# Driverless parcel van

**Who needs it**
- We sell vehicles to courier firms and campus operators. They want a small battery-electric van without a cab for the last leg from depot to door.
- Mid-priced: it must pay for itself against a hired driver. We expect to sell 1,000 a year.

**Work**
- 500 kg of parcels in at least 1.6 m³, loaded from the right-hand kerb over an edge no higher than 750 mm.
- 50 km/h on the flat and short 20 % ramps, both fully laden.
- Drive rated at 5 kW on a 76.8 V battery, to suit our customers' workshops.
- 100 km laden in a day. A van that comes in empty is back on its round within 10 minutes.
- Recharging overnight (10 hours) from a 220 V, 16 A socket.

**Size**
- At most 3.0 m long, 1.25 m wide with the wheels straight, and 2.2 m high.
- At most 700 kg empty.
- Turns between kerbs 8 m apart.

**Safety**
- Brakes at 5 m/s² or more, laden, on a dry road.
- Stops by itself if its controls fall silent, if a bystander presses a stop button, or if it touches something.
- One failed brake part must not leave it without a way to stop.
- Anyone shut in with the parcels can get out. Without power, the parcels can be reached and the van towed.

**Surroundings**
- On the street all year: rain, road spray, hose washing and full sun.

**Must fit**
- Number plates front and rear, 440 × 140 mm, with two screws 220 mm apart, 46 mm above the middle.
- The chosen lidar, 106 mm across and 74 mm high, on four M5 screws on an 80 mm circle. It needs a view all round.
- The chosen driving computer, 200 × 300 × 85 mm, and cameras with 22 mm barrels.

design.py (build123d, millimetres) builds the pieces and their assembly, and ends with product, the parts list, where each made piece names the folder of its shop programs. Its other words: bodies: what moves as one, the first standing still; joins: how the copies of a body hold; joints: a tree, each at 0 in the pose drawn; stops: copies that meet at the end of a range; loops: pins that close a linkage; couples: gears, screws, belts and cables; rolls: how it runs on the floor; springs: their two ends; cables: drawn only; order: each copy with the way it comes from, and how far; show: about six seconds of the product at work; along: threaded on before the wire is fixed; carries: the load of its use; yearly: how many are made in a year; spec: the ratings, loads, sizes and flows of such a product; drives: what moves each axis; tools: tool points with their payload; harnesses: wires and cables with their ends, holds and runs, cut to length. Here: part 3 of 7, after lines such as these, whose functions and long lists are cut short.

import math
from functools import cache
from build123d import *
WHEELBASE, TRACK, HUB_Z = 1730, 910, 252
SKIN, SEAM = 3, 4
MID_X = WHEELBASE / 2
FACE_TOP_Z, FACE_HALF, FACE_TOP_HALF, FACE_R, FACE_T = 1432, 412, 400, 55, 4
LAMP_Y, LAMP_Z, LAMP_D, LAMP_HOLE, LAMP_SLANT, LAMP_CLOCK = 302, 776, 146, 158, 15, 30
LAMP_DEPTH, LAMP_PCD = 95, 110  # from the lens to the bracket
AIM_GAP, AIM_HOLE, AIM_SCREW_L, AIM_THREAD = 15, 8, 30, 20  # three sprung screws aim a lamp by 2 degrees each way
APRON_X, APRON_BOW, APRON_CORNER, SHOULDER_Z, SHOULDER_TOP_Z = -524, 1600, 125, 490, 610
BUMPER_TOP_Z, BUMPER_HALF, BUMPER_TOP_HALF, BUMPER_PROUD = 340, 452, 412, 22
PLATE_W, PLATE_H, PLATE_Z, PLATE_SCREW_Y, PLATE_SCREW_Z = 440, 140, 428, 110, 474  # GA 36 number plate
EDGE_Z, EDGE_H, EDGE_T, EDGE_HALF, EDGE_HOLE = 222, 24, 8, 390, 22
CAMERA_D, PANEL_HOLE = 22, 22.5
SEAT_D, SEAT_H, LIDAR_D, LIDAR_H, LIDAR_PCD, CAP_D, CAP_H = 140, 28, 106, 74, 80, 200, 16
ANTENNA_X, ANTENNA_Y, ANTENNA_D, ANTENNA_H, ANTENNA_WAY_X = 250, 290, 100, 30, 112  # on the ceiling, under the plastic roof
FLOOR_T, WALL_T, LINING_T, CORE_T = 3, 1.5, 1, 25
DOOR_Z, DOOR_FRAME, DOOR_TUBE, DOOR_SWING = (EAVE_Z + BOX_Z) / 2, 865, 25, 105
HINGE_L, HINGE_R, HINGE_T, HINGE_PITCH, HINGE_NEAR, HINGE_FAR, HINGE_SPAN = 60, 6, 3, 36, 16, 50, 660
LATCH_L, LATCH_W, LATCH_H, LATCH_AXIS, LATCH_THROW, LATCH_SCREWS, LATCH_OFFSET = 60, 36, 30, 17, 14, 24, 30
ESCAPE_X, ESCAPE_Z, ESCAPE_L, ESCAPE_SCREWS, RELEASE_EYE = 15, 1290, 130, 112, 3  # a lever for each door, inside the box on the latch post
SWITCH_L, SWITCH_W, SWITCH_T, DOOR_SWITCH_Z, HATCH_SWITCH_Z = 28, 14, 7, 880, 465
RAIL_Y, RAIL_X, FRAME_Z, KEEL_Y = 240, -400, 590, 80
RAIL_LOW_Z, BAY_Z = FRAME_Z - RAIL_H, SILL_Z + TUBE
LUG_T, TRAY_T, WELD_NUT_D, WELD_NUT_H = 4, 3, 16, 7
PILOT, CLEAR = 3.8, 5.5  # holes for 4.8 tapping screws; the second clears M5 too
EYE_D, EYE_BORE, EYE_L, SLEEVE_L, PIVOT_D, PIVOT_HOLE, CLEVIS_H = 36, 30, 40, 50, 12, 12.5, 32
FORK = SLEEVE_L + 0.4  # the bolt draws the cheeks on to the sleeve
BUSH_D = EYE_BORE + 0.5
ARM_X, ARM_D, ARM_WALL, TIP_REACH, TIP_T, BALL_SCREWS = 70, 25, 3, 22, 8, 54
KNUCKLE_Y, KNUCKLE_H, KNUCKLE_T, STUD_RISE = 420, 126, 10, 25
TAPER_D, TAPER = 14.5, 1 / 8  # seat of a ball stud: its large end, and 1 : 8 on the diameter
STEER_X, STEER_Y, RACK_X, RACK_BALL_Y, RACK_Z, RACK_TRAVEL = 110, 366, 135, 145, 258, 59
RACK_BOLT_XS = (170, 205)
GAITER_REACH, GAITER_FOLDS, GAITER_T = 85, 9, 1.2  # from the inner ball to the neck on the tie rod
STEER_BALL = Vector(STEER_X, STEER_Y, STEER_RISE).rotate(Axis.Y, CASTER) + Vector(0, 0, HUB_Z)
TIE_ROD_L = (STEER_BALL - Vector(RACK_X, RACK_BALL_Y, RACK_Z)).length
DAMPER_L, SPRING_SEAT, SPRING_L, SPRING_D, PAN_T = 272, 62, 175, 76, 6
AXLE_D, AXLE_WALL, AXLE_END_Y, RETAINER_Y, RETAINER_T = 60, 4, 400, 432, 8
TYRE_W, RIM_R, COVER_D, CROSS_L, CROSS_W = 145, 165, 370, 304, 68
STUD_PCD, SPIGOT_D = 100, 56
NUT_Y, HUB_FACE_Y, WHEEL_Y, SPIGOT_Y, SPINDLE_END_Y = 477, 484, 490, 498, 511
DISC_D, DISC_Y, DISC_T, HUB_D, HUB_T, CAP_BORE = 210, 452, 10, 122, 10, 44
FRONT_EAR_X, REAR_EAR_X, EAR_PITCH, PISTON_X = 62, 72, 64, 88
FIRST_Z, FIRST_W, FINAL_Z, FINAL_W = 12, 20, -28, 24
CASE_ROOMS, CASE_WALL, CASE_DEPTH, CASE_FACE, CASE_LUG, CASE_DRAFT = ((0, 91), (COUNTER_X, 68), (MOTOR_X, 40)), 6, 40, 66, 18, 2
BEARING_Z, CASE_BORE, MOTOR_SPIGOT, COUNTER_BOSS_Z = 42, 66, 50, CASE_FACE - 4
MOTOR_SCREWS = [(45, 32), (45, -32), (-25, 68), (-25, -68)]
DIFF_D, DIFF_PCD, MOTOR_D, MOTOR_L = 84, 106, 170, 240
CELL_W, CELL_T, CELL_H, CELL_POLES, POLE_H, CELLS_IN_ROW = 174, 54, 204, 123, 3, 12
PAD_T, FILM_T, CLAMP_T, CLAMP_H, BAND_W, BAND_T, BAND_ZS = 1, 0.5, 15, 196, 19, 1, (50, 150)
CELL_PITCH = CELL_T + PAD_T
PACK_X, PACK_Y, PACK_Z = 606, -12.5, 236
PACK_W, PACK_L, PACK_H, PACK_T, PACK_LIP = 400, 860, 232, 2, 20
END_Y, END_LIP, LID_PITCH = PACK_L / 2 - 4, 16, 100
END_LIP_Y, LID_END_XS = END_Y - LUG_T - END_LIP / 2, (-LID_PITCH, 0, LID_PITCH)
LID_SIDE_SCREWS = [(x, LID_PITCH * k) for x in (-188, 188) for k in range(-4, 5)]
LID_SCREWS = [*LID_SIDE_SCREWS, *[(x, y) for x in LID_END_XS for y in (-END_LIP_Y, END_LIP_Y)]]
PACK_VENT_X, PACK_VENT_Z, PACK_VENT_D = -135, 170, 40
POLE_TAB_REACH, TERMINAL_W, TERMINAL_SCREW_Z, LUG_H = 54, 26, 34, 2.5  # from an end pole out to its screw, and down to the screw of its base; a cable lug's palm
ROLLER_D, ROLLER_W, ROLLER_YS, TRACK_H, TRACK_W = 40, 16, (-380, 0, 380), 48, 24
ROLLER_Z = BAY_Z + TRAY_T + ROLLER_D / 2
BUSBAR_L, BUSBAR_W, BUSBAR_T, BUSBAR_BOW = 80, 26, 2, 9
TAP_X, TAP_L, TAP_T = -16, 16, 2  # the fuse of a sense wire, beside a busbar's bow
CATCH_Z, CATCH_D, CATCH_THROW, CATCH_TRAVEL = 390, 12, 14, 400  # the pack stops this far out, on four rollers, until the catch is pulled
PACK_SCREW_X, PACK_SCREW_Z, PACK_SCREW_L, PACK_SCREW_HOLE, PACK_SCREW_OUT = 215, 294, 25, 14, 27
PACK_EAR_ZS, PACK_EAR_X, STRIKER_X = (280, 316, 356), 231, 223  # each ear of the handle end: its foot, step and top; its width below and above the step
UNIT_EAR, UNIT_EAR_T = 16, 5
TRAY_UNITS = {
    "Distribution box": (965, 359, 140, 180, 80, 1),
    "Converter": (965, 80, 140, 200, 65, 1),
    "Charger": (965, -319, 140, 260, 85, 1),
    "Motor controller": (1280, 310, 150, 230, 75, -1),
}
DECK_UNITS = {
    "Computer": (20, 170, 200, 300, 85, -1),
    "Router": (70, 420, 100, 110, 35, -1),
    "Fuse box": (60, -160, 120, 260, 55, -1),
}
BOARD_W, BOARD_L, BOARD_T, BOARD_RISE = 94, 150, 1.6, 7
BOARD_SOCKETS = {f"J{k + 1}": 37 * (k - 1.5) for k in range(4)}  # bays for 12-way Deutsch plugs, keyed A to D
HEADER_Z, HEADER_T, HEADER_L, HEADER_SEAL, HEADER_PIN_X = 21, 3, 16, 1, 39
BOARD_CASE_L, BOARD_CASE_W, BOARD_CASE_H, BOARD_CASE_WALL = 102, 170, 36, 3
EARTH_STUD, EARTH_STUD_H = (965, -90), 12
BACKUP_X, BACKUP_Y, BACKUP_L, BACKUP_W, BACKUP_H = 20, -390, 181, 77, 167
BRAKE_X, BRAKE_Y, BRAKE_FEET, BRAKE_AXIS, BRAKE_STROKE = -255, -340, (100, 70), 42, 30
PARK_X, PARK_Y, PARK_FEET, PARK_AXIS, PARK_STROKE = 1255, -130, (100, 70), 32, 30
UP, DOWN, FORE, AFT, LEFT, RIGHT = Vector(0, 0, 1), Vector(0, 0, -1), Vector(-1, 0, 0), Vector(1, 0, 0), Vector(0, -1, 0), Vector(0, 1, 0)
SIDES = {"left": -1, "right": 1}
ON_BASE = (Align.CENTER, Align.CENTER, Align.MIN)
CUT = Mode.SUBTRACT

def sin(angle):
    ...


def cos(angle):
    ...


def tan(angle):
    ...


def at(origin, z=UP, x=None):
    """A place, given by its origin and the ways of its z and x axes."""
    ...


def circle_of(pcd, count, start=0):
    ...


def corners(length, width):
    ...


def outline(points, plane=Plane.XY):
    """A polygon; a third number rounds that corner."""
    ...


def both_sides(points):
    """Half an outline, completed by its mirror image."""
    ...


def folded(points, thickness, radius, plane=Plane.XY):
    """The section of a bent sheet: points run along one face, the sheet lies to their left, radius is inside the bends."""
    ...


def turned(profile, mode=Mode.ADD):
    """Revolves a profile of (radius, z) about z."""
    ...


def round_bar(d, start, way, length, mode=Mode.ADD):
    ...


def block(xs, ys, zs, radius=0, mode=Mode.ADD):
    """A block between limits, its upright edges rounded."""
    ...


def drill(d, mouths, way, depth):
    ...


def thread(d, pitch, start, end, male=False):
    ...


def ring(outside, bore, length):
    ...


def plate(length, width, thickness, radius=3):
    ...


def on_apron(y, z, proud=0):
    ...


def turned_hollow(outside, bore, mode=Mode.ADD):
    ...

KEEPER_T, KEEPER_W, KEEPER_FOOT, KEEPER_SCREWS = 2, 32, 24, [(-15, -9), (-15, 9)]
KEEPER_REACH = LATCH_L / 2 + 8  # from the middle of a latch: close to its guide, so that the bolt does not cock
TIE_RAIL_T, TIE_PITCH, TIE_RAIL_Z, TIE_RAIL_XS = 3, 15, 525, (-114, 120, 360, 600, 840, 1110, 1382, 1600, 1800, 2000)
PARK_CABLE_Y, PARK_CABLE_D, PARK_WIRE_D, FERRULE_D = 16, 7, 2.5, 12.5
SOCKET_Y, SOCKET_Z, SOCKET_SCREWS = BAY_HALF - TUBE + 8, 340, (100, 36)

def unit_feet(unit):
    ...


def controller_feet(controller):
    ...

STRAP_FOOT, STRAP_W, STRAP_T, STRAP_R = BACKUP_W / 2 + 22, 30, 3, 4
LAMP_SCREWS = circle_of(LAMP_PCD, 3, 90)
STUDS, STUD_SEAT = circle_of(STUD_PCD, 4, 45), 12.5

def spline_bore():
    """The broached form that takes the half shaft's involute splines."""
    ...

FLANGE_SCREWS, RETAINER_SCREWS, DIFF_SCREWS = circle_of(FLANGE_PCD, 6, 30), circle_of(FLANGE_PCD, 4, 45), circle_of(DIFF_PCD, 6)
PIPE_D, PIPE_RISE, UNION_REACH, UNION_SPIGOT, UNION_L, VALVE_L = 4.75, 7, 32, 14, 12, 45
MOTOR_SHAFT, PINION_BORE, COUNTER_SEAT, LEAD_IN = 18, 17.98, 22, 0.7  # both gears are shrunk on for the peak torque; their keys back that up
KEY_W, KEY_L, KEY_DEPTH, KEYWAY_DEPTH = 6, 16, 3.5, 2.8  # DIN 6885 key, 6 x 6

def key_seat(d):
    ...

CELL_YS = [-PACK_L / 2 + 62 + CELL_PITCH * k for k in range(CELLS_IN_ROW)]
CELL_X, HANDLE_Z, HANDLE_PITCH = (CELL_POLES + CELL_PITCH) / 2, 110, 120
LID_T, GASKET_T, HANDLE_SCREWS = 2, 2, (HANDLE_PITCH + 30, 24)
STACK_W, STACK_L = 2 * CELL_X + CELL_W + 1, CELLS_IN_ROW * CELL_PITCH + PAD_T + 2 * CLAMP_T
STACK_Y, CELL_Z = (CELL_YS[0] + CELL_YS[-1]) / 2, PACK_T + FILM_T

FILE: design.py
@cache
def make_pack_tray():
    half = PACK_W / 2
    with BuildPart() as tray:
        section = [(PACK_LIP - half, PACK_H), (-half, PACK_H), (-half, 0), (half, 0), (half, PACK_H), (half - PACK_LIP, PACK_H)]
        extrude(folded(section, PACK_T, PACK_T, Plane.XZ), PACK_L / 2, both=True)
        drill(PILOT, [(x, y, PACK_H) for x, y in LID_SIDE_SCREWS], DOWN, PACK_T)
        block((-half, half), (-PACK_L / 2, LUG_T - END_Y), (PACK_EAR_ZS[0] - PACK_Z - 0.2, PACK_EAR_ZS[2] - PACK_Z + 0.2), mode=CUT)  # for the ears
        drill(10.5, [(-half, y, ROLLER_Z - PACK_Z) for y in ROLLER_YS], AFT, PACK_W)
    return tray.part


def pack_end(holes, window=None, ear=(), bores=()):
    with BuildPart() as end:
        with BuildSketch(Plane.XZ):
            with Locations((0, PACK_H / 2)):
                RectangleRounded(PACK_W - 2 * PACK_T, PACK_H - 2 * PACK_T, PACK_T + 0.5)
            with Locations((0, PACK_H - PACK_T)):
                Rectangle(PACK_W - 2 * PACK_LIP - 0.6, 2 * PACK_T)  # level with the tray's lips, under the gasket
            if ear:
                add(outline(both_sides(ear)))
            with Locations(*holes):
                Circle(CLEAR / 2, mode=CUT)
            if window:
                with Locations((0, SOCKET_Z - PACK_Z)):
                    RectangleRounded(*window, 4, mode=CUT)
            for x, z, d in bores:
                with Locations((x, z)):
                    Circle(d / 2, mode=CUT)
        extrude(amount=LUG_T)
    return end.part


@cache
def make_pack_handle_end():
    """Its ears are screwed to the track stops. The latch bolt shuts 4.5 behind the rear ear, unloaded, and tells that the pack is home."""
    foot, step, top = (z - PACK_Z for z in PACK_EAR_ZS)
    ear = [(PACK_EAR_X, foot, 5), (PACK_EAR_X, step, 3), (STRIKER_X, step, 3), (STRIKER_X, top, 5)]
    return pack_end([(x, HANDLE_Z + z) for x, z in corners(*HANDLE_SCREWS)], ear=ear, bores=both_sides([(PACK_SCREW_X, PACK_SCREW_Z - PACK_Z, PACK_SCREW_HOLE)]))


@cache
def make_pack_plug_end():
    return pack_end([(x, SOCKET_Z - PACK_Z + z) for x, z in corners(*SOCKET_SCREWS)], (82, 42), bores=[(PACK_VENT_X, PACK_VENT_Z, PACK_VENT_D + 0.5)])


@cache
def make_pack_end_lip():
    """Carries the gasket and the lid's screws across an end."""
    with BuildPart() as lip:
        Box(PACK_W - 2 * PACK_LIP, END_LIP, PACK_T, align=ON_BASE)
        drill(PILOT, [(x, 0, 0) for x in LID_END_XS], UP, PACK_T)
    return lip.part


def pack_cover(thickness, opening=False):
    with BuildPart() as cover:
        add(plate(PACK_W, PACK_L, thickness, 6))
        drill(CLEAR, LID_SCREWS, UP, thickness)
        if opening:
            add(plate(PACK_W - 2 * PACK_LIP, 2 * END_LIP_Y - END_LIP, thickness, 6), mode=CUT)
    return cover.part


@cache
def make_pack_lid():
    return pack_cover(LID_T)


@cache
def make_busbar():
    """Its bow gives as the cells swell."""
    section = [(-BUSBAR_L / 2, 0), (-BUSBAR_BOW, 0), (0, BUSBAR_BOW), (BUSBAR_BOW, 0), (BUSBAR_L / 2, 0)]
    with BuildPart() as bar:
        extrude(folded(section, BUSBAR_T, BUSBAR_T, Plane.XZ), BUSBAR_W / 2, both=True)
        fillet(bar.edges().filter_by(Axis.Z), 4)
        drill(4, [(-CELL_PITCH / 2, 0), (CELL_PITCH / 2, 0)], UP, BUSBAR_T)  # sighting holes for the laser weld
    return bar.part


@cache
def make_pole_tab():
    """Laser-welded to an end pole like a busbar; the tinned lug of a main lead is screwed to its other end, on contact paste."""
    with BuildPart() as tab:
        block((-BUSBAR_W / 2, BUSBAR_W / 2), (-12, POLE_TAB_REACH + 11), (0, BUSBAR_T), 4)
        drill(4, [(0, 0)], UP, BUSBAR_T)
        drill(6.6, [(0, POLE_TAB_REACH)], UP, BUSBAR_T)
    return tab.part


@cache
def make_clamp_plate():
    """Two of these, drawn together by the bands, press each row of cells with 3 kN."""
    with BuildPart() as clamp:
        add(plate(STACK_W, CLAMP_H, CLAMP_T, 8))
        drill(5, both_sides([(CELL_PITCH / 2, TERMINAL_SCREW_Z - CELL_H / 2 - POLE_H)]), UP, CLAMP_T)
    return clamp.part


@cache
def make_pack_lug():
    """Meets the catch on the way out; its ramp pushes the bolt back on the way in."""
    with BuildPart() as lug:
        extrude(outline([(0, 0), (12, 0, 1), (12, 25, 5), (1, 60), (0, 60)]), TIP_T / 2, both=True)
    return lug.part


# ---- Controller and backup battery strap


PIN_HOLE, BAY_PINS = 1.9, [(-row * 4.56, row * 4.45 * (k - 2.5)) for row in (1, -1) for k in range(6)]  # Deutsch DT13, numbered round the bay


@cache
def make_controller_board():
    with BuildPart() as board:
        add(plate(BOARD_W, BOARD_L, BOARD_T))
        drill(PIN_HOLE, [(HEADER_PIN_X + x, bay + y) for bay in BOARD_SOCKETS.values() for x, y in BAY_PINS], UP, BOARD_T)
    return board.part


HEADER_SCREWS = [(y, BOARD_CASE_H / 2 + z) for y, z in corners(BOARD_CASE_W - 10, BOARD_CASE_H - 12)]
HEADER_X = BOARD_CASE_L / 2 + HEADER_SEAL
HEADER_MOUTH = HEADER_X + HEADER_T + HEADER_L


def controller_section():
    """A closed extrusion: its outline with two feet, and its room with the board's slots and four screw bosses."""
    half, wall, rib, slot = BOARD_CASE_W / 2, BOARD_CASE_WALL, BOARD_L / 2 - 2, BOARD_L / 2 + 0.2
    over, boss = BOARD_RISE + BOARD_T + 0.2, 11
    outside = [(half + UNIT_EAR, 0), (half + UNIT_EAR, UNIT_EAR_T), (half, UNIT_EAR_T), (half, BOARD_CASE_H)]
    room = [(rib, wall), (rib, BOARD_RISE), (slot, BOARD_RISE), (slot, over), (rib, over), (rib, boss), (half - wall, boss), (half - wall, BOARD_CASE_H - boss),
        (slot, BOARD_CASE_H - boss), (slot, BOARD_CASE_H - wall)]
    return both_sides(outside), both_sides(room)


@cache
def make_controller_case():
    (outside, room), depth = controller_section(), 14
    with BuildPart() as case:
        extrude(outline(outside, Plane.YZ), BOARD_CASE_L / 2, both=True)
        extrude(outline(room, Plane.YZ), BOARD_CASE_L / 2, both=True, mode=CUT)
        drill(5.5, controller_feet((0, 0)), UP, UNIT_EAR_T)
        drill(PILOT, [(BOARD_CASE_L / 2, y, z) for y, z in HEADER_SCREWS], FORE, depth)
        with Locations(*[at((BOARD_CASE_L / 2 - depth, y, z), FORE) for y, z in HEADER_SCREWS]):
            Cone(PILOT / 2, 0, 0.3 * PILOT, align=ON_BASE, mode=CUT)
    return case.part


@cache
def make_controller_end():
    return plate(BOARD_CASE_W, BOARD_CASE_H, WALL_T, 1)


def header_flange(start, thickness):
    block((start, start + thickness), (-BOARD_CASE_W / 2, BOARD_CASE_W / 2), (0.5, BOARD_CASE_H))
    drill(CLEAR, [(start, y, z) for y, z in HEADER_SCREWS], AFT, thickness)

@cache
def make_controller_header():
    with BuildPart() as header:
        header_flange(HEADER_X, HEADER_T)
        block((HEADER_PIN_X - 7, HEADER_X), (-70, 70), (BOARD_RISE + BOARD_T, HEADER_Z + 8))
        for y in BOARD_SOCKETS.values():
            block((HEADER_X, HEADER_MOUTH), (y - 18, y + 18), (HEADER_Z - 10, HEADER_Z + 10))
    return header.part


@cache
def make_header_gasket():
    with BuildPart() as gasket:
        header_flange(BOARD_CASE_L / 2, HEADER_SEAL)
        block((0, HEADER_X), (-BOARD_L / 2 - 0.5, BOARD_L / 2 + 0.5), (BOARD_CASE_WALL + 1, BOARD_CASE_H - BOARD_CASE_WALL - 1), mode=CUT)
    return gasket.part


STRAP_HALF, STRAP_END = BACKUP_W / 2 + STRAP_R, STRAP_FOOT + 10


@cache
def make_battery_strap():
    with BuildPart() as strap:
        extrude(folded(both_sides([(-STRAP_END, 0), (-STRAP_HALF, 0), (-STRAP_HALF, BACKUP_H)]), STRAP_T, STRAP_R, Plane.YZ), STRAP_W / 2, both=True)
        drill(5.5, [(0, -STRAP_FOOT), (0, STRAP_FOOT)], UP, STRAP_T)
    return strap.part


# ---- Bought running gear; z of tyre and rim is measured from the middle of the wheel, z of the calipers from the middle of the van

GROOVES, GROOVE_W, TREAD_DEPTH = (-32, 0, 32), 7, 6
CONE_D, CONE_Z, CONE_H = 15, 2, 5  # 60 degree seat of a wheel nut: its small end, how far that lies from the wheel's face, and its height


@cache
def make_tyre():
    half = TYRE_W / 2
    wall = [(RIM_R, 57), (181, 57), (186, 66), (212, half + 2, 60), (HUB_Z, 62, 16)]
    lining = [(HUB_Z - 13, 56, 12), (211, half - 6, 36), (186, 52), (RIM_R, 46)]
    tread = [(HUB_Z - deep, z + edge * GROOVE_W / 2) for z in GROOVES[::-1] for deep, edge in ((0, 1), (TREAD_DEPTH, 1), (TREAD_DEPTH, -1), (0, -1))]

    def other(side):
        return [(p[0], -p[1], *p[2:]) for p in side[::-1]]

    with BuildPart() as tyre:
        turned(wall + tread + other(wall) + other(lining) + lining)
    return tyre.part


@cache
def make_rim():
    face = WHEEL_Y - TRACK / 2
    barrel = [(180, -62), (180, -57), (RIM_R, -57), (RIM_R, -34), (149, -24), (149, 28), (RIM_R, 36), (RIM_R, 57), (180, 57), (180, 62), (164.5, 62), (163.5, 58), (163.5, 52),
        (162, 48.5), (162.8, 46.5), (162.8, 43), (162, 41), (162, 38), (146, 31)]
    disc = [(143, 31), (140, 60), (128, 66), (84, 66), (66, face + 4), (SPIGOT_D / 2 + 0.1, face + 4), (SPIGOT_D / 2 + 0.1, face), (68, face), (86, 62), (127, 62), (136, 57),
        (140, 28), (146, 25)]
    with BuildPart() as rim:
        turned([*barrel, *disc, (146, -26), (162, -36), (162, -62)])
        with Locations(*[(x, y, face + CONE_Z) for x, y in STUDS]):
            Cone(15, 12, CONE_H - 1, align=ON_BASE)
            Cone(CONE_D / 2, CONE_D / 2 + CONE_H * tan(30), CONE_H, align=ON_BASE, mode=CUT)
        drill(CONE_D, [(x, y, face) for x, y in STUDS], UP, CONE_Z)
    return rim.part


@cache
def make_hub_cap():
    seat = CAP_BORE / 2
    with BuildPart() as cap:
        turned([(seat - 1.3, -9), (seat - 0.3, -9), (seat + 0.4, -5.5), (seat, -4), (seat, 0), (seat + 2, 0), (seat + 2, 2), (seat - 1, 3), (19, 27, 7), (0, 30), (0, 29),
            (18, 26, 6), (seat - 2, 2)])
    return cap.part


@cache
def make_wheel_stud():
    with BuildPart() as stud:
        turned([(0, 4), (9, 4), (9, 0), (STUD_SEAT / 2, 0), (STUD_SEAT / 2, -9), (6, -10), (6, -35), (5, -36), (0, -36)])
    return stud.part


@cache
def make_wheel_nut():
    with BuildPart() as nut:
        Cone(CONE_D / 2, CONE_D / 2 + CONE_H * tan(30), CONE_H, align=ON_BASE)
        hexagon(21, 11, CONE_H)
        drill(12, [(0, 0, 0)], UP, CONE_H + 11)
    return nut.part


HOSE_PORT = (PISTON_X, 0, 402)


def caliper(ear_x, ear_z, piston):
    with BuildPart() as part:
        extrude(outline([(72, -44, 6), (122, -44, 10), (134, 0, 80), (122, 44, 10), (72, 44, 6)], Plane.XY.offset(DISC_Y - 11)), DISC_T + 25)
        drill(DISC_D + 6, [(0, 0, DISC_Y - 0.3)], UP, DISC_T + 0.6)
        round_bar(piston + 8, (PISTON_X, 0, HOSE_PORT[2] + 8), UP, DISC_Y - HOSE_PORT[2] - 12)
        round_bar(16, HOSE_PORT, UP, 10)
        for y in (-EAR_PITCH / 2, EAR_PITCH / 2):
            block((ear_x - 10, 100), (y - 10, y + 10), (ear_z, DISC_Y - 0.5), 8)
            drill(10, [(ear_x, y, ear_z)], UP, 16)
    return part.part


def caliper_threads(ear_x, ear_z):
    return [thread(10, 1.5, (ear_x, y, ear_z), (ear_x, y, min(ear_z + 16, DISC_Y - 0.5))) for y in (-EAR_PITCH / 2, EAR_PITCH / 2)]


@cache
def make_front_caliper():
    return caliper(FRONT_EAR_X, KNUCKLE_Y, 38)


@cache
def make_rear_caliper():
    with BuildPart() as part:
        add(caliper(REAR_EAR_X, RETAINER_Y + RETAINER_T, 30))
        block((PISTON_X - 5, PISTON_X + 11), (-56, 56), (HOSE_PORT[2] + 5, HOSE_PORT[2] + 9), 6)
    return part.part


# ---- Bought suspension and steering parts


@cache
def make_bush():
    with BuildPart() as bush:
        turned([(9, -22), (12, -22), (BUSH_D / 2, -EYE_L / 2), (BUSH_D / 2, EYE_L / 2), (12, 22), (9, 22)])
        Sphere(11.5, mode=CUT)
    return bush.part


@cache
def make_bush_sleeve():
    with BuildPart() as sleeve:
        Cylinder(9, SLEEVE_L)
        chamfer(sleeve.edges().filter_by(GeomType.CIRCLE), 0.7)
        Sphere(11.5)
        Hole(PIVOT_D / 2 + 0.1)
    return sleeve.part


def ball_socket(radius):
    """Cuts the seat of a ball, open toward +z."""
    Sphere(radius + 0.05, mode=CUT)
    turned([(0, 0), (radius * 0.88, radius * 0.45), (radius * 1.5, radius), (0, radius)], CUT)


@cache
def make_ball_joint():
    with BuildPart() as housing:
        with BuildSketch(Plane.XY.offset(-15)):
            SlotOverall(BALL_SCREWS + 22, 36)
        extrude(amount=15 - TIP_T / 2)
        turned([(0, -15), (17, -15), (17, 6), (16, 7), (0, 7)])
        ball_socket(11)
        drill(8, [(x, 0, 0) for x in (-BALL_SCREWS / 2, BALL_SCREWS / 2)], DOWN, 15)
    return housing.part


STUD_END = STUD_RISE + KNUCKLE_T + 16


def ball_stud():
    """Its taper ends 1 short of the seat's far face, so that the nut draws it tight."""
    taper = [((TAPER_D - TAPER * z) / 2, STUD_RISE + z) for z in (-3, KNUCKLE_T - 1)]
    with BuildPart() as stud:
        Sphere(11)
        turned([(0, 0), (6, 0), (6, STUD_RISE - 10), *taper, (6, taper[1][1]), (6, STUD_END - 1), (5, STUD_END), (0, STUD_END)])
    return stud.part


@cache
def make_ball_stud():
    return ball_stud()


@cache
def make_rod_end_stud():
    return ball_stud()


ROD_END_L = 66


@cache
def make_rod_end():
    with BuildPart() as housing:
        turned([(0, -15), (16, -15, 4), (16, 7), (0, 7)])
        round_bar(19, (12, 0, 0), AFT, ROD_END_L - 12)
        ball_socket(11)
        drill(12, [(ROD_END_L, 0, 0)], FORE, 40)
    return housing.part


@cache
def make_tie_rod():
    with BuildPart() as rod:
        Sphere(11)
        round_bar(12, (0, 0, 0), UP, TIE_ROD_L - 38)
    return rod.part


RACK_HALF, RACK_HOUSING, RACK_MOTOR = RACK_BALL_Y - 26, 108, (160, 0, 78)
RACK_PORTS = (((120, -20, 120), 2), ((120, 28, 120), 1))


@cache
def make_tie_rod_socket():
    with BuildPart() as socket:
        turned([(0, -42), (6, -42), (6, -26), (14, -26), (14, 5), (0, 5)])
        ball_socket(11)
    return socket.part


@cache
def make_steering_gear():
    low = BAY_Z - RACK_Z
    with BuildPart() as gear:
        round_bar(44, (0, -RACK_HOUSING, 0), RIGHT, 2 * RACK_HOUSING)
        round_bar(48, (24, 0, -24), UP, 80)  # pinion
        round_bar(88, (24, 0, 54), UP, 46)  # worm wheel and angle sensor
        round_bar(76, RACK_MOTOR, FORE, RACK_MOTOR[0] - 50)
        block((80, RACK_MOTOR[0]), (-45, 45), (RACK_MOTOR[2], RACK_PORTS[0][0][2]), 6)  # controller
        for spot, count in RACK_PORTS:
            glands(spot, UP, RIGHT, count)
        for y in (-KEEL_Y, KEEL_Y):
            block((-20, RACK_BOLT_XS[1] - RACK_X + 14), (y - 16, y + 16), (low, low + 10), 6)
            drill(9, [(x - RACK_X, y, low) for x in RACK_BOLT_XS], UP, 10)
        drill(22.1, [(0, -RACK_HOUSING, 0)], RIGHT, 2 * RACK_HOUSING)
        for side in SIDES.values():
            drill(38, [(0, side * (RACK_HALF - RACK_TRAVEL), 0)], RIGHT * side, RACK_HOUSING)
    return gear.part


@cache
def make_steering_rack():
    with BuildPart() as rack:
        round_bar(22, (0, -RACK_HALF, 0), RIGHT, 2 * RACK_HALF)
        for side in SIDES.values():
            drill(12, [(0, side * RACK_HALF, 0)], LEFT * side, 20)
    return rack.part


@cache
def make_rack_gaiter():
    """Bellows from the rack housing over the inner ball joint to the tie rod, which its neck grips under a spring clip; built about the ball, along the rack."""
    lean = (STEER_BALL - Vector(RACK_X, RACK_BALL_Y, RACK_Z)).get_angle(RIGHT)
    start, neck = RACK_HOUSING - RACK_BALL_Y, GAITER_REACH - 8
    steps = [k / (2 * GAITER_FOLDS) for k in range(1, 2 * GAITER_FOLDS + 1)]
    folds = [(23 - 9 * t + 6 * (k % 2), start + 2 + (neck - start - 2) * t) for k, t in enumerate(steps, 1)]
    inside = [(r - 1.5 * GAITER_T, z) for r, z in folds]
    with BuildPart() as gaiter:
        turned([(21.8, start - 10), (25, start - 10), (25, start + 2), *folds, (folds[-1][0] - 2, neck + 2), (0, neck + 2), (0, neck), *inside[::-1], (21.8, start + 2)])
        with Locations(Rot(0, lean, 0)):
            with Locations((0, 0, neck)):
                Cylinder(9, 16, align=ON_BASE)
            Cylinder(6, 2 * GAITER_REACH, align=ON_BASE, mode=CUT)
    return gaiter.part


@cache
def make_gaiter_clamp():
    return ring(51, 49.8, 7)


PISTON_Z, CAP_Z, SPRING_SPIGOT = 105, SPRING_SEAT + SPRING_L, 26


def damper_eye(z):
    with Locations(at((0, 0, z), AFT)):
        Cylinder(EYE_D / 2, 28)
        Cylinder(EYE_BORE / 2, FORK, mode=CUT)


@cache
def make_damper(bump, rebound, stop):
    top, floor, roof = CAP_Z - bump - stop / 2, PISTON_Z - bump - 5, PISTON_Z + rebound + 5
    with BuildPart() as damper:
        turned([(0, 12), (10, 12), (10, 22), (19, 32), (19, SPRING_SEAT - 9), (SPRING_D / 2, SPRING_SEAT - 3), (SPRING_D / 2, SPRING_SEAT), (SPRING_SPIGOT, SPRING_SEAT),
            (SPRING_SPIGOT, SPRING_SEAT + 8), (19, SPRING_SEAT + 10), (19, top), (6.05, top), (6.05, roof), (16, roof), (16, floor), (0, floor)])
        damper_eye(0)
    return damper.part


ROD_TIP_Z = DAMPER_L - EYE_D / 2
ROD_THREAD = [thread(10, 1.5, (0, 0, CAP_Z + 2), (0, 0, ROD_TIP_Z - 1), male=True)]


@cache
def make_damper_rod():
    with BuildPart() as rod:
        turned_hollow([(15.95, PISTON_Z - 5), (15.95, PISTON_Z + 5), (6, PISTON_Z + 5), (6, CAP_Z), (5, CAP_Z), (5, ROD_TIP_Z - 1)], [])
    return rod.part


@cache
def make_damper_eye():
    with BuildPart() as eye:
        round_bar(22, (0, 0, CAP_Z + 4), UP, DAMPER_L - CAP_Z - 16)
        damper_eye(DAMPER_L)
        drill(10, [(0, 0, CAP_Z)], UP, ROD_TIP_Z - CAP_Z)
    return eye.part


@cache
def make_spring_cap():
    return ring(SPRING_D, 10.2, 4)


@cache
def make_bump_stop(length):
    with BuildPart() as stop:
        turned([(6, 0), (23, 0), (23, -length / 2), (19, -length), (6, -length)])
    return stop.part


# ---- Bought drive parts

DIFF_FLANGE_Z = FINAL_Z + FINAL_W


@cache
def make_differential():
    end = [(DIFF_D / 2, 30), (27, BEARING_Z - 1), (27, BEARING_Z), (22.5, BEARING_Z), (22.5, BEARING_Z + 15), (21.5, BEARING_Z + 16), (18.5, BEARING_Z + 16), (18.5, 36.1),
        (24.05, 36.1), (24.05, 7.9), (0, 7.9)]
    flange = [(DIFF_D / 2, DIFF_FLANGE_Z), (62, DIFF_FLANGE_Z), (62, DIFF_FLANGE_Z + 12), (DIFF_D / 2, DIFF_FLANGE_Z + 12)]
    with BuildPart() as case:
        turned([(r, -z) for r, z in end[::-1]] + flange + end)
        drill(8, [(x, y, DIFF_FLANGE_Z) for x, y in DIFF_SCREWS], UP, 12)
    return case.part


@cache
def make_side_gear():
    with BuildPart() as gear:
        round_bar(48, (0, 0, 8), UP, 28)
        extrude(outline(spline_bore()), CASE_DEPTH, mode=CUT)
    return gear.part


TERMINAL_BOX = ((-45, 45), (-MOTOR_D / 2 - 26, -60), (CASE_FACE + 4, CASE_FACE + 140))
MOTOR_PORT_Y, MOTOR_PORTS = -MOTOR_D / 2 - 10, ((CASE_FACE + 72, 3), (CASE_FACE + 126, 1))  # phases, resolver


@cache
def make_traction_motor():
    radius, end = MOTOR_D / 2, CASE_FACE + MOTOR_L
    fins = [(radius - deep, z + along) for z in range(CASE_FACE + 26, end - 30, 16) for deep, along in ((0, 0), (9, 1), (9, 10), (0, 11))]
    with BuildPart() as stator:
        turned([(12.55, CASE_FACE - 6), (MOTOR_SPIGOT / 2 - 1, CASE_FACE - 6), (MOTOR_SPIGOT / 2 - 0.03, CASE_FACE - 5), (MOTOR_SPIGOT / 2 - 0.03, CASE_FACE), (radius, CASE_FACE),
            *fins, (radius, end - 14), (radius - 14, end), (0, end), (0, end - 15), (12.55, end - 15), (12.55, end - 39.9), (46, end - 39.9), (46, CASE_FACE + 39.9),
            (12.55, CASE_FACE + 39.9)])
        block(*TERMINAL_BOX, 6)
        for z, count in MOTOR_PORTS:
            glands((TERMINAL_BOX[0][0] + 1, MOTOR_PORT_Y, z), FORE, UP, count)
        drill(8, [(x, y, CASE_FACE) for x, y in MOTOR_SCREWS], UP, 20)
    return stator.part


@cache
def make_motor_rotor():
    end, shoulder = CASE_FACE + MOTOR_L, FIRST_Z + FIRST_W
    with BuildPart() as rotor:
        turned([(0, FIRST_Z - 2), (MOTOR_SHAFT / 2 - 1, FIRST_Z - 2), (MOTOR_SHAFT / 2 + 0.01, FIRST_Z - 1), (MOTOR_SHAFT / 2 + 0.01, shoulder), (12.5, shoulder),
            (12.5, CASE_FACE + 40), (45, CASE_FACE + 40), (45, end - 40), (12.5, end - 40), (12.5, end - 17), (0, end - 17)])
        key_seat(MOTOR_SHAFT)
    return rotor.part


@cache
def make_key():
    with BuildPart() as key:
        with BuildSketch(Plane((0, 0, FIRST_Z + FIRST_W / 2), UP, AFT)):
            SlotOverall(KEY_L, KEY_W)
        extrude(amount=KEY_W)
    return key.part


@cache
def make_bearing_ring(bore, outside, width, inner, corner=1):
    parting, edge = (bore + 0.32 * (outside - bore)) / 2, corner if inner else -corner
    seat, race = (bore / 2, parting) if inner else (outside / 2, parting + 0.3)
    with BuildPart() as part:
        turned([(race, 0), (seat + edge, 0), (seat, corner), (seat, width - corner), (seat + edge, width), (race, width)])
    return part.part


@cache
def make_axle_seal():
    with BuildPart() as seal:
        turned([(21, 2), (21, 3), (23, 7), (28, 7), (28, 0), (26.5, 0), (26.5, 5), (24, 5), (23, 1)])
    return seal.part


@cache
def make_hub_circlip():
    with BuildPart() as clip:
        add(ring(63, 53, 2))
        block((0, 34), (-4, 4), (0, 2), mode=CUT)
    return clip.part


def oil_plug(height):
    with BuildPart() as plug:
        hexagon(14, height)
        round_bar(10, (0, 0, 0), DOWN, 8)
    return plug.part


@cache
def make_drain_plug():
    return oil_plug(6)


@cache
def make_breather():
    return oil_plug(14)


# ---- Brake actuators: each works along its +x

ACTUATOR_L, PUSH_ROD_D, CYLINDER_L, CYLINDER_SCREWS = 150, 19, 120, 50
BRAKE_PORTS = (48, 68, 88, 108)
RESERVE_Z, SENSOR_L = 95, 25  # height of the second supply; length of the pressure sensor


def actuator(feet, height, stroke, pulls):
    """A screw cylinder with its motor on top, and the room in which its nut travels."""
    half = ACTUATOR_L / 2
    with BuildPart() as case:
        add(plate(ACTUATOR_L, feet[1] + 16, UNIT_EAR_T, 6))
        block((-half, half), (-26, 26), (0, height + 26), 5)
        block((half - 14, half), (-34, 34), (height - 20, height + 20))
        block((-half, 26 - half), (-26, 26), (0, height + 80), 5)
        round_bar(50, (26 - half, 0, height + 53), AFT, 100)
        glands((0, -26, height), LEFT, AFT, 2)
        block((4 - half, 22 - half), (-22, 22), (0, height + 80 + PORT_L), 6)  # signal socket
        glands((-half, 0, RESERVE_Z), FORE, RIGHT, 0 if pulls else 2)
        drill(5.5, corners(*feet), UP, UNIT_EAR_T)
        drill(30.1, [(-10 - stroke * pulls, 0, height)], AFT, 20 + stroke)
        drill(PUSH_ROD_D + 0.1, [(0, 0, height)], AFT, half)
        drill(8, [] if pulls else [(half, y, height) for y in (-CYLINDER_SCREWS / 2, CYLINDER_SCREWS / 2)], FORE, 14)
    return case.part


def actuator_rod(length):
    with BuildPart() as rod:
        round_bar(30, (-10, 0, 0), AFT, 20)
        round_bar(PUSH_ROD_D, (0, 0, 0), AFT, length)
    return rod.part


@cache
def make_brake_actuator():
    return actuator(BRAKE_FEET, BRAKE_AXIS, BRAKE_STROKE, pulls=False)


@cache
def make_brake_push_rod():
    return actuator_rod(ACTUATOR_L / 2 + 10)


@cache
def make_master_cylinder():
    with BuildPart() as cylinder:
        block((0, 8), (-34, 34), (-19, 19))
        round_bar(34, (0, 0, 0), AFT, CYLINDER_L)
        block((35, CYLINDER_L - 5), (-20, 20), (14, 70), 10)
        round_bar(32, (75, 0, 70), UP, 12)
        round_bar(20, (CYLINDER_L, 0, 0), AFT, SENSOR_L)
        for x in BRAKE_PORTS:
            round_bar(16, (x, 0, 0), LEFT, 24)  # M10 x 1
        drill(PUSH_ROD_D + 0.1, [(0, 0, 0)], AFT, BRAKE_STROKE + 12)
        drill(9, [(0, y, 0) for y in (-CYLINDER_SCREWS / 2, CYLINDER_SCREWS / 2)], AFT, 8)
    return cylinder.part


@cache
def make_union(length):
    with BuildPart() as union:
        hexagon(19, length, -length)
        round_bar(12, (0, 0, 0), UP, UNION_SPIGOT)
        Hole(1.6)
    return union.part


@cache
def make_pipe_clip():
    """Its barb snaps into a slot of a tie rail."""
    with BuildPart() as clip:
        block((-5, 5), (-5, 5), (0, PIPE_RISE + 4))
        turned([(0, 0), (1.95, 0), (1.95, -TIE_RAIL_T), (2.4, -TIE_RAIL_T), (1.5, -TIE_RAIL_T - 2), (0, -TIE_RAIL_T - 2)])
        drill(PIPE_D, [(-5, 0, PIPE_RISE)], AFT, 10)
        block((-5, 5), (-1.8, 1.8), (PIPE_RISE, PIPE_RISE + 4), mode=CUT)
    return clip.part


@cache
def make_parking_actuator():
    return actuator(PARK_FEET, PARK_AXIS, PARK_STROKE, pulls=True)


PARK_ROD_L = ACTUATOR_L / 2 + PARK_STROKE + 6
EQUALISER_X = PARK_ROD_L + 6


@cache
def make_parking_rod():
    """It ends in the equaliser, a rocker that shares the pull between the two wires; drawn fast on its pin"""
    with BuildPart() as rod:
        add(actuator_rod(PARK_ROD_L))
        block((PARK_ROD_L - 5, EQUALISER_X), (-PARK_CABLE_Y - 7, PARK_CABLE_Y + 7), (-4, 4), 4)
        round_bar(6, (PARK_ROD_L - 2, 0, -11), UP, 22)
    return rod.part


# ---- Bought electrics. A port: its y and z on the unit, its plug or number of glands, and 1 on the front, -1 on the back or 0 on top

PORT_L, GLAND_PITCH = 12, 24
PORTS = {
    "Distribution box": {"pack": (50, 62, 2, -1), "inverter": (-23, 25, 2, 1), "converter": (-68, 62, "Deutsch 2", 1), "charger": (-18, 62, 2, 1),
        "coil": (45, 62, "Superseal 2", 1)},
    "Converter": {"input": (60, 30, "Deutsch 2", 1), "output": (-60, 65, 2, 0)},
    "Charger": {"output": (90, 40, 2, 1), "mains": (0, 85, "Deutsch 3", 0), "signal": (-80, 85, "Superseal 2", 0)},
    "Motor controller": {"supply": (35, 25, 2, 1), "signal": (-90, 45, "Superseal 6", 1), "phases": (20, 75, 3, 0), "resolver": (90, 75, "M12 8", 0)},
    "Computer": {"loom": (-120, 25, "Deutsch 6", 1), "lidar": (-70, 55, "M12 8", 1), "router": (120, 25, "M12 8", 1),
        **{f"video {k + 1}": (25 * k - 25, 55, "SMA", 1) for k in range(4)}, "rear video": (-100, 55, "SMA", 1)},
    "Router": {"link": (0, 20, "M12 8", 1), "satellite": (-40, 35, "SMA", 0), "mobile": (-10, 35, "SMA", 0)},
    "Fuse box": {"loom": (110, 28, "Deutsch 12", 1), "feed": (60, 30, 2, 1), "steering": (8, 30, 2, 1), "brake": (-44, 30, 2, 1), "battery": (-96, 30, 2, 1),
        "key": (100, 55, "Superseal 2", 0)},
}


def glands(centre, way, row, count):
    for k in range(count):
        round_bar(20, Vector(centre) + row * GLAND_PITCH * (k - (count - 1) / 2), way, PORT_L)


@cache
def make_unit(name, finned=False):
    """A sealed unit on two mounting ears."""
    _, _, length, width, height, facing = {**TRAY_UNITS, **DECK_UNITS}[name]
    with BuildPart() as unit:
        add(plate(length, width, height, 6))
        add(plate(length - 12, width + 2 * UNIT_EAR, UNIT_EAR_T, 5))
        drill(5.5, unit_feet((0, 0, length, width)), UP, UNIT_EAR_T)
        if finned:
            with Locations((0, 0, height)), GridLocations(0, 16, 1, width // 16 - 1):
                Box(length, 11, 24, mode=CUT)
        for y, z, plug, side in PORTS[name].values():
            count = plug if isinstance(plug, int) else 1
            if not side:
                block((-14, 14), (y - count * GLAND_PITCH / 2, y + count * GLAND_PITCH / 2), (0, z))
            glands((facing * side * length / 2, y, z), AFT * facing * side if side else UP, RIGHT, count)
    return unit.part


BACKUP_POLES = [(-BACKUP_L / 2 + 14, y) for y in (-20, 20)]
BACKUP_POLE_H, FUSE_TAB_T, FUSE_H = 4, 2, 14
FUSE_OUTLETS = ((0, -32), (0, -62))  # 80 A to the fuse box, 25 A to the service brake


@cache
def make_earth_stud():
    with BuildPart() as stud:
        turned([(0, 0), (7, 0), (7, EARTH_STUD_H - 1), (6, EARTH_STUD_H), (0, EARTH_STUD_H)])
    return stud.part


@cache
def make_backup_battery():
    with BuildPart() as battery:
        add(plate(BACKUP_L, BACKUP_W, BACKUP_H, 4))
        for x, y in BACKUP_POLES:
            round_bar(14, (x, y, BACKUP_H), UP, BACKUP_POLE_H)
        drill(5, [(*BACKUP_POLES[0], BACKUP_H + BACKUP_POLE_H)], DOWN, 10)
    return battery.part


@cache
def make_pole_fuse():
    """Its tab is screwed to the backup battery's plus pole, and its case rests on the battery's edge."""
    with BuildPart() as fuse:
        block((-8, 8), (-14, 8), (0, FUSE_TAB_T), 3)
        block((-12, 24), (-76, -10), (-BACKUP_POLE_H, FUSE_H - 3), 4)
        for x, y in FUSE_OUTLETS:
            round_bar(14, (x, y, 0), UP, FUSE_H)
        drill(CLEAR, [(0, 0, 0)], UP, FUSE_TAB_T)
    return fuse.part


@cache
def make_cell():
    with BuildPart() as cell:
        add(plate(CELL_W, CELL_T, CELL_H))
        for x in (-CELL_POLES / 2, CELL_POLES / 2):
            round_bar(20, (x, 0, CELL_H), UP, POLE_H)
    return cell.part


@cache
def make_cell_pad():
    return plate(STACK_W - 1, CELL_H - 2, PAD_T)


@cache
def make_pack_film():
    return plate(STACK_W + 4, STACK_L + 4, FILM_T)


@cache
def make_cell_band():
    with BuildPart() as band:
        with BuildSketch():
            RectangleRounded(STACK_W + 2 * BAND_T, STACK_L + 2 * BAND_T, BAND_T)
            Rectangle(STACK_W, STACK_L, mode=CUT)
        extrude(amount=BAND_W / 2, both=True)
    return band.part


@cache
def make_tap_fuse():
    return plate(6, TAP_L, TAP_T, 1)


MANAGER = (300, 70, 120)


@cache
def make_battery_manager():
    return plate(*MANAGER, 8)


PLUG_L, PLUG_GAP, PLUG_PIN_L = 26, 6, 26
SOCKET_L = SOCKET_Y - PACK_Y - END_Y - PLUG_L - PLUG_GAP  # the gap and the long contacts take up what frame and tray stray in length


def swap_connector(length):
    add(plate(SOCKET_SCREWS[0] + 16, SOCKET_SCREWS[1] + 20, UNIT_EAR_T, 6))
    add(plate(80, 52, length, 8))
    drill(5.5, corners(*SOCKET_SCREWS), UP, UNIT_EAR_T)


@cache
def make_pack_plug():
    with BuildPart() as plug:
        swap_connector(PLUG_L)
        block((-40, 40), (-20, 20), (-10, 0), 5)
        drill(10.2, [(x, 0, PLUG_L) for x in (-20, 20)], DOWN, PLUG_PIN_L + 2)
    return plug.part


@cache
def make_pack_socket():
    with BuildPart() as socket:
        swap_connector(SOCKET_L)
        for x in (-20, 20):
            round_bar(10, (x, 0, SOCKET_L), UP, PLUG_PIN_L)
    return socket.part


@cache
def make_pack_roller():
    with BuildPart() as roller:
        turned([(0, -15), (5, -15), (5, 0), (9, 0), (9, 4), (ROLLER_D / 2, 4, 1), (ROLLER_D / 2, 4 + ROLLER_W, 3), (0, 4 + ROLLER_W)])
    return roller.part


@cache
def make_pack_handle():
    with BuildPart() as handle:
        add(plate(HANDLE_PITCH + 46, 40, UNIT_EAR_T, 6))
        extrude(folded([(HANDLE_PITCH / 2, 0), (HANDLE_PITCH / 2, 48), (-HANDLE_PITCH / 2, 48), (-HANDLE_PITCH / 2, 0)], 10, 10, Plane.XZ), 10, both=True)
        drill(5.5, corners(*HANDLE_SCREWS), UP, UNIT_EAR_T)
    return handle.part


@cache
def make_pack_gasket():
    return pack_cover(GASKET_T, opening=True)


@cache
def make_pack_screw():
    with BuildPart() as screw:
        turned([(0, 2), (11, 2), (11, 0), *shank(10, PACK_SCREW_L)])
        hexagon(15, 7, 2)
    return screw.part


@cache
def make_pack_vent():
    """Breathes through a membrane, and lifts at 4 kPa to let a cell's gas out."""
    bore = PACK_VENT_D / 2 - 4
    with BuildPart() as vent:
        turned([(bore, -14), (PACK_VENT_D / 2, -14), (PACK_VENT_D / 2, 0), (26, 0), (26, 5), (21, 5), (21, 9), (26, 9), (26, 14, 3), (0, 14), (0, 5), (bore, 5)])
    return vent.part


@cache
def make_vent_nut():
    with BuildPart() as nut:
        hexagon(46, 6)
        drill(PACK_VENT_D, [(0, 0, 0)], UP, 6)
    return nut.part


@cache
def make_terminal_base():
    """Hooks over the clamp plate and takes the torque of the lug's screw and the pull of its cable. Built from the mouth of its insert."""
    back, rim = STACK_Y + STACK_L / 2 - CELL_YS[-1] - POLE_TAB_REACH, (CLAMP_H - CELL_H) / 2 - POLE_H
    section = [(11, 0), (back - 10, 0), (back - 10, rim), (back, rim), (back, -TERMINAL_SCREW_Z - 8), (back + UNIT_EAR_T, -TERMINAL_SCREW_Z - 8), (back + UNIT_EAR_T, -24), (11, -18)]
    with BuildPart() as base:
        extrude(outline(section, Plane.YZ), TERMINAL_W / 2, both=True)
        drill(6, [(0, 0, 0)], DOWN, 14)
        drill(CLEAR, [(0, back, -TERMINAL_SCREW_Z)], RIGHT, UNIT_EAR_T)
    return base.part


@cache
def make_terminal_screw():
    with BuildPart() as screw:
        turned([(0, 1.5), (6.5, 1.5), (6.5, 0), *shank(6, 16)])
        hexagon(10, 4, 1.5)
    return screw.part


@cache
def make_thermistor():
    return plate(7, 14, 3, 1)


@cache
def make_grommet(d, sheet=TRAY_T):
    seat = d / 2
    with BuildPart() as grommet:
        turned([(seat - 3, -2), (seat + 1, -2), (seat + 1, 0), (seat, 0), (seat, sheet), (seat + 4, sheet), (seat + 4, sheet + 2), (seat - 3, sheet + 2)])
    return grommet.part


SHEATH_FLOOR = 22


@cache
def make_sheath_ferrule():
    """A hollow adjusting screw: the sheath stops on the floor of its socket, and only the wire goes on."""
    with BuildPart() as ferrule:
        round_bar(12, (0, 0, -12), UP, SHEATH_FLOOR + 10)
        hexagon(14, 14, SHEATH_FLOOR - 2)
        drill(PARK_CABLE_D + 0.4, [(0, 0, SHEATH_FLOOR)], UP, 12)
        Hole(PARK_WIRE_D / 2 + 0.5)
    return ferrule.part


MOUNT_H = 7


@cache
def make_tie_mount():
    with BuildPart() as mount:
        add(plate(25, 25, 2))
        add(plate(12, 8, MOUNT_H, 1))
        block((-3, 3), (-5, 5), (3, 5), mode=CUT)
    return mount.part


# ---- Bought lamps, sensors and fittings; most face +z


def headlamp(side):
    """Built from the face of its bracket, with y up. Both hands stand level; only the lens is slanted to its side of the nose."""
    radius = LAMP_D / 2
    lens = Plane(Pos(0, 0, LAMP_DEPTH) * Rot(0, 0, 90 + side * (90 - LAMP_CLOCK)) * Rot(0, LAMP_SLANT, 0))
    with BuildPart() as lamp:
        turned([(0, -PORT_L), (15, -PORT_L), (15, AIM_GAP), (radius - 8, AIM_GAP), (radius, 40), (radius, LAMP_DEPTH + 30), (0, LAMP_DEPTH + 30)])
        relief = [(0, 6), (24, 6, 40), (42, -8), (47, -8), (56, 4), (radius - 3, 4, 5), (radius + 12, -6), (radius + 40, -6), (radius + 40, 70), (0, 70)]
        revolve(outline(relief, Plane(lens.origin, lens.x_dir, -lens.y_dir)), Axis(lens.origin, lens.z_dir), mode=CUT)
        drill(5, [(x, y, AIM_GAP) for x, y in LAMP_SCREWS], UP, AIM_THREAD)
    return lamp.part


@cache
def make_left_headlamp():
    return headlamp(-1)


@cache
def make_right_headlamp():
    return headlamp(1)


@cache
def make_aiming_screw():
    with BuildPart() as screw:
        turned([(0, 1.5), (7.5, 1.5), (7.5, 0), *shank(5, AIM_SCREW_L)])
        hexagon(8, 4, 1.5)
    return screw.part


@cache
def make_aiming_spring():
    return ring(14.1, 10.9, AIM_GAP)


@cache
def make_lamp_gasket():
    """The black ring round a headlamp, squeezed between the lamp and its hole."""
    with BuildPart() as gasket:
        turned([(0, -SKIN - 3), (LAMP_HOLE / 2 + 0.5, -SKIN - 3), (LAMP_HOLE / 2 + 0.5, FACE_T), (LAMP_HOLE / 2 + 8, FACE_T), (LAMP_HOLE / 2 + 6, FACE_T + 2), (0, FACE_T + 2)])
        with Locations(at((0, 0, 0), (sin(LAMP_SLANT), 0, cos(LAMP_SLANT)))):
            Cylinder(LAMP_D / 2 - 0.5, LAMP_DEPTH, mode=CUT)
    return gasket.part


CAMERA_L = 22


@cache
def make_camera():
    with BuildPart() as camera:
        turned([(0, -CAMERA_L), (CAMERA_D / 2 - 1, -CAMERA_L), (CAMERA_D / 2, 1 - CAMERA_L), (CAMERA_D / 2, 0), (16, 0), (15, 8), (10, 8), (9, 6), (5, 9, 8), (0, 9)])
    return camera.part


@cache
def make_brow_camera():
    with BuildPart() as camera:
        add(make_camera())
        with BuildSketch():
            SlotOverall(58, 38, rotation=90)
        extrude(amount=14, taper=12)
        turned([(0, 14), (13, 14), (12, 24, 9), (0, 24)])
    return camera.part


@cache
def make_lidar():
    radius = LIDAR_D / 2
    with BuildPart() as lidar:
        turned([(0, 0), (radius, 0), (radius, 12), (radius - 2, 13), (radius - 2, LIDAR_H - 11), (radius, LIDAR_H - 10), (radius, LIDAR_H), (0, LIDAR_H)])
        drill(5, circle_of(LIDAR_PCD, 4, 45), UP, 10)
    return lidar.part

@cache
def make_antenna():
    with BuildPart() as antenna:
        turned([(0, 0), (ANTENNA_D / 2, 0), (ANTENNA_D / 2, ANTENNA_H, 10), (0, ANTENNA_H)])
    return antenna.part


def flat_lamp(length, width, height):
    with BuildPart() as lamp:
        with BuildSketch():
            SlotOverall(length, width)
        extrude(amount=height)
        fillet(lamp.edges().group_by(Axis.Z)[-1], height / 2)
        round_bar(20, (0, 0, 0), DOWN, CAMERA_L)
    return lamp.part


@cache
def make_side_repeater():
    return flat_lamp(64, 27, 4)


@cache
def make_tail_lamp():
    return flat_lamp(190, 50, 14)


@cache
def make_plate_lamp():
    return flat_lamp(60, 27, 20)


HORN_D, HORN_T, HORN_STRAP = 72, 32, 60


@cache
def make_horn():
    with BuildPart() as horn:
        block((-10, HORN_STRAP), (-10, 10), (0, 2), 6)
        round_bar(HORN_D, (HORN_STRAP, 0, 2), UP, 14)
        round_bar(HORN_D / 2, (HORN_STRAP, 0, 0), UP, HORN_T)
        drill(CLEAR, [(0, 0)], UP, 2)
    return horn.part


@cache
def make_stop_button():
    with BuildPart() as button:
        turned([(0, -CAMERA_L), (11, -CAMERA_L), (11, 0), (16, 0), (16, 8), (10, 8), (10, 14), (20, 14), (20, 24, 6), (0, 26)])
    return button.part


@cache
def make_charge_inlet():
    with BuildPart() as inlet:
        turned([(0, -CAMERA_L), (11, -CAMERA_L), (11, 0), (25, 0), (25, 4), (21, 4), (21, 22, 3), (0, 22)])
    return inlet.part


def edge_section(start):
    return [(start, -EDGE_H / 2), (start + EDGE_T, -EDGE_H / 2, 6), (start + EDGE_T, EDGE_H / 2, 6), (start, EDGE_H / 2)]


def round_bow(section, half):
    """Revolves a section about the centre of the apron's bow, half to each side."""
    angle = math.degrees(half / APRON_BOW)
    end = Vector(-cos(angle), sin(angle))
    revolve(outline(section, Plane((0, 0, 0), end, end.cross(UP))), Axis.Z, 2 * angle)


@cache
def make_front_contact_edge():
    with BuildPart() as edge:
        round_bow(edge_section(APRON_BOW + BUMPER_PROUD), EDGE_HALF)
    return edge.part


@cache
def make_rear_contact_edge():
    with BuildPart() as edge:
        extrude(outline(edge_section(0), Plane.XZ), EDGE_HALF, both=True)
    return edge.part


@cache
def make_front_number_plate():
    with BuildPart() as sign:
        round_bow([(APRON_BOW + x, z) for x, z in ((0, -PLATE_H / 2), (1.5, -PLATE_H / 2), (1.5, PLATE_H / 2), (0, PLATE_H / 2))], PLATE_W / 2 + 5)
        with BuildSketch(Plane.YZ):
            RectangleRounded(PLATE_W, PLATE_H - 0.2, 10)
        extrude(amount=-2 * APRON_BOW, mode=Mode.INTERSECT)
        for y in (-PLATE_SCREW_Y, PLATE_SCREW_Y):
            drill(CLEAR, [(0, 0, PLATE_SCREW_Z - PLATE_Z)], on_apron(y, 0)[1], 2 * APRON_BOW)
    return sign.part


@cache
def make_rear_number_plate():
    with BuildPart() as sign:
        add(plate(PLATE_W, PLATE_H, 1.5, 10))
        drill(CLEAR, [(x, PLATE_SCREW_Z - PLATE_Z) for x in (-PLATE_SCREW_Y, PLATE_SCREW_Y)], UP, 1.5)
    return sign.part


def hinge_leaf(fixed, folded_shut=False):
    """One leaf of a hinge; the flap hinge folds shut and has a stop. Its pin lies along z, the fixed leaf toward -x, its seat toward -y."""
    half, knuckle, dog = HINGE_L / 2, HINGE_L / 4, (360 - DOOR_SWING) / 2
    with BuildPart() as leaf:
        if fixed:
            block((-HINGE_NEAR - 9, 0), (-HINGE_R, HINGE_T - HINGE_R), (-half, half))
            Cylinder(HINGE_R, HINGE_L)
            Cylinder(HINGE_R + 0.3, 2 * knuckle + 0.2, mode=CUT)
            Cylinder(2.5, HINGE_L)
            drill(CLEAR, [(-HINGE_NEAR, 0, z) for z in (-HINGE_PITCH / 2, HINGE_PITCH / 2)], LEFT, HINGE_R)
        else:
            if folded_shut:
                block((-HINGE_FAR + 6, 0), (HINGE_R - HINGE_T, HINGE_R), (-half, half))
                drill(11, [(-HINGE_NEAR, 0, z) for z in (-HINGE_PITCH / 2, HINGE_PITCH / 2)], RIGHT, HINGE_R)
            else:
                block((0, HINGE_FAR + 9), (-HINGE_R, HINGE_T - HINGE_R), (-half, half))
                drill(CLEAR, [(HINGE_FAR, 0, z) for z in (-HINGE_PITCH / 2, HINGE_PITCH / 2)], LEFT, HINGE_R)
            Cylinder(HINGE_R, HINGE_L)
            drill(2 * HINGE_R + 0.6, [(0, 0, knuckle - 6 * folded_shut), (0, 0, -knuckle - half)], UP, half)
            Cylinder(2.55, HINGE_L, mode=CUT)
        if folded_shut:
            bore, top = (2.5, knuckle + 0.1) if fixed else (2.55, knuckle)
            start = Vector(1, 0).rotate(Axis.Z, 360 - dog if fixed else DOOR_SWING)
            revolve(outline([(bore, top - 6), (HINGE_R, top - 6), (HINGE_R, top), (bore, top)], Plane((0, 0, 0), start, start.cross(UP))), Axis.Z, dog)
    return leaf.part


@cache
def make_door_hinge():
    return hinge_leaf(fixed=True)


@cache
def make_door_hinge_leaf():
    return hinge_leaf(fixed=False)


@cache
def make_hatch_hinge():
    return hinge_leaf(fixed=True, folded_shut=True)


@cache
def make_hatch_hinge_leaf():
    return hinge_leaf(fixed=False, folded_shut=True)


def latch_screw_holes():
    screws = [(0, y, UNIT_EAR_T) for y in (-LATCH_SCREWS / 2, LATCH_SCREWS / 2)]
    drill(CLEAR, screws, DOWN, UNIT_EAR_T)
    drill(10, screws, UP, LATCH_H)


@cache
def make_latch():
    with BuildPart() as case:
        add(plate(LATCH_L, LATCH_W, LATCH_H))
        latch_screw_holes()
        drill(10.1, [(0, 0, LATCH_AXIS)], AFT, LATCH_L)
        drill(2, [(0, y, LATCH_AXIS) for y in (-RELEASE_EYE, RELEASE_EYE)], FORE, LATCH_L)  # wires of the release cables
        block((-LATCH_THROW - 2, 8), (-6.05, 6.05), (LATCH_AXIS - 6.05, LATCH_AXIS + 6.05), mode=CUT)
    return case.part


@cache
def make_latch_bolt():
    with BuildPart() as bolt:
        block((-2, 8), (-6, 6), (LATCH_AXIS - 6, LATCH_AXIS + 6))
        round_bar(10, (0, 0, LATCH_AXIS), AFT, KEEPER_REACH + KEEPER_T + 6)
        fillet(bolt.edges().group_by(Axis.X)[-1], 3)
    return bolt.part


@cache
def make_pack_catch():
    with BuildPart() as case:
        block((-15, 37), (-LATCH_W / 2, LATCH_W / 2), (0, LATCH_H), 3)
        latch_screw_holes()
        drill(CATCH_D + 0.1, [(-15, 0, LATCH_AXIS)], AFT, LATCH_L)
        drill(18, [(28, 0, LATCH_AXIS)], FORE, CATCH_THROW + 4)
    return case.part


@cache
def make_catch_bolt():
    with BuildPart() as bolt:
        round_bar(CATCH_D, (MID_X - PACK_X - PACK_W / 2 - 2, 0, LATCH_AXIS), FORE, 85)
        chamfer(bolt.edges().group_by(Axis.X)[-1], 1.5)
        round_bar(16, (28, 0, LATCH_AXIS), FORE, 4)
        round_bar(24, (-26, 0, LATCH_AXIS), FORE, 10)
    return bolt.part


@cache
def make_door_switch():
    return plate(SWITCH_L, SWITCH_W, SWITCH_T, 2)


@cache
def make_door_magnet():
    return plate(SWITCH_L, SWITCH_W, SWITCH_T, 4)


RELEASE_BARREL = 20


@cache
def make_release_handle():
    with BuildPart() as handle:
        hexagon(18, 4)
        round_bar(12, (0, 0, 0), DOWN, RELEASE_BARREL)
        round_bar(6, (0, 0, 0), UP, 20)
        round_bar(10, (-25, 0, 20), AFT, 50)
    return handle.part


@cache
def make_escape_lever():
    """Glows in the dark, and draws a door's bolt with about 35 N. It is pulled, so that parcels cannot work it; its cable leaves toward +x."""
    with BuildPart() as lever:
        add(plate(ESCAPE_L, 24, UNIT_EAR_T, 5))
        extrude(outline([(46, 0), (46, 30, 8), (-46, 30, 3), (-46, 23, 3), (22, 23, 5), (22, 0)], Plane.XZ), 10, both=True)
        drill(CLEAR, [(x, 0, 0) for x in (-ESCAPE_SCREWS / 2, ESCAPE_SCREWS / 2)], UP, UNIT_EAR_T)
    return lever.part


@cache
def make_key_switch():
    with BuildPart() as switch:
        turned([(0, -CAMERA_L), (11, -CAMERA_L), (11, 0), (15, 0), (15, 6, 2), (0, 6)])
        block((-1, 1), (-5, 5), (2, 6), mode=CUT)
    return switch.part


# ---- Standard fasteners

ACROSS_FLATS = {5: 8, 8: 13, 10: 16, 12: 18, 20: 30}
NUT_H = {5: 4.7, 8: 6.8, 10: 8.4, 12: 10.8, 20: 18}
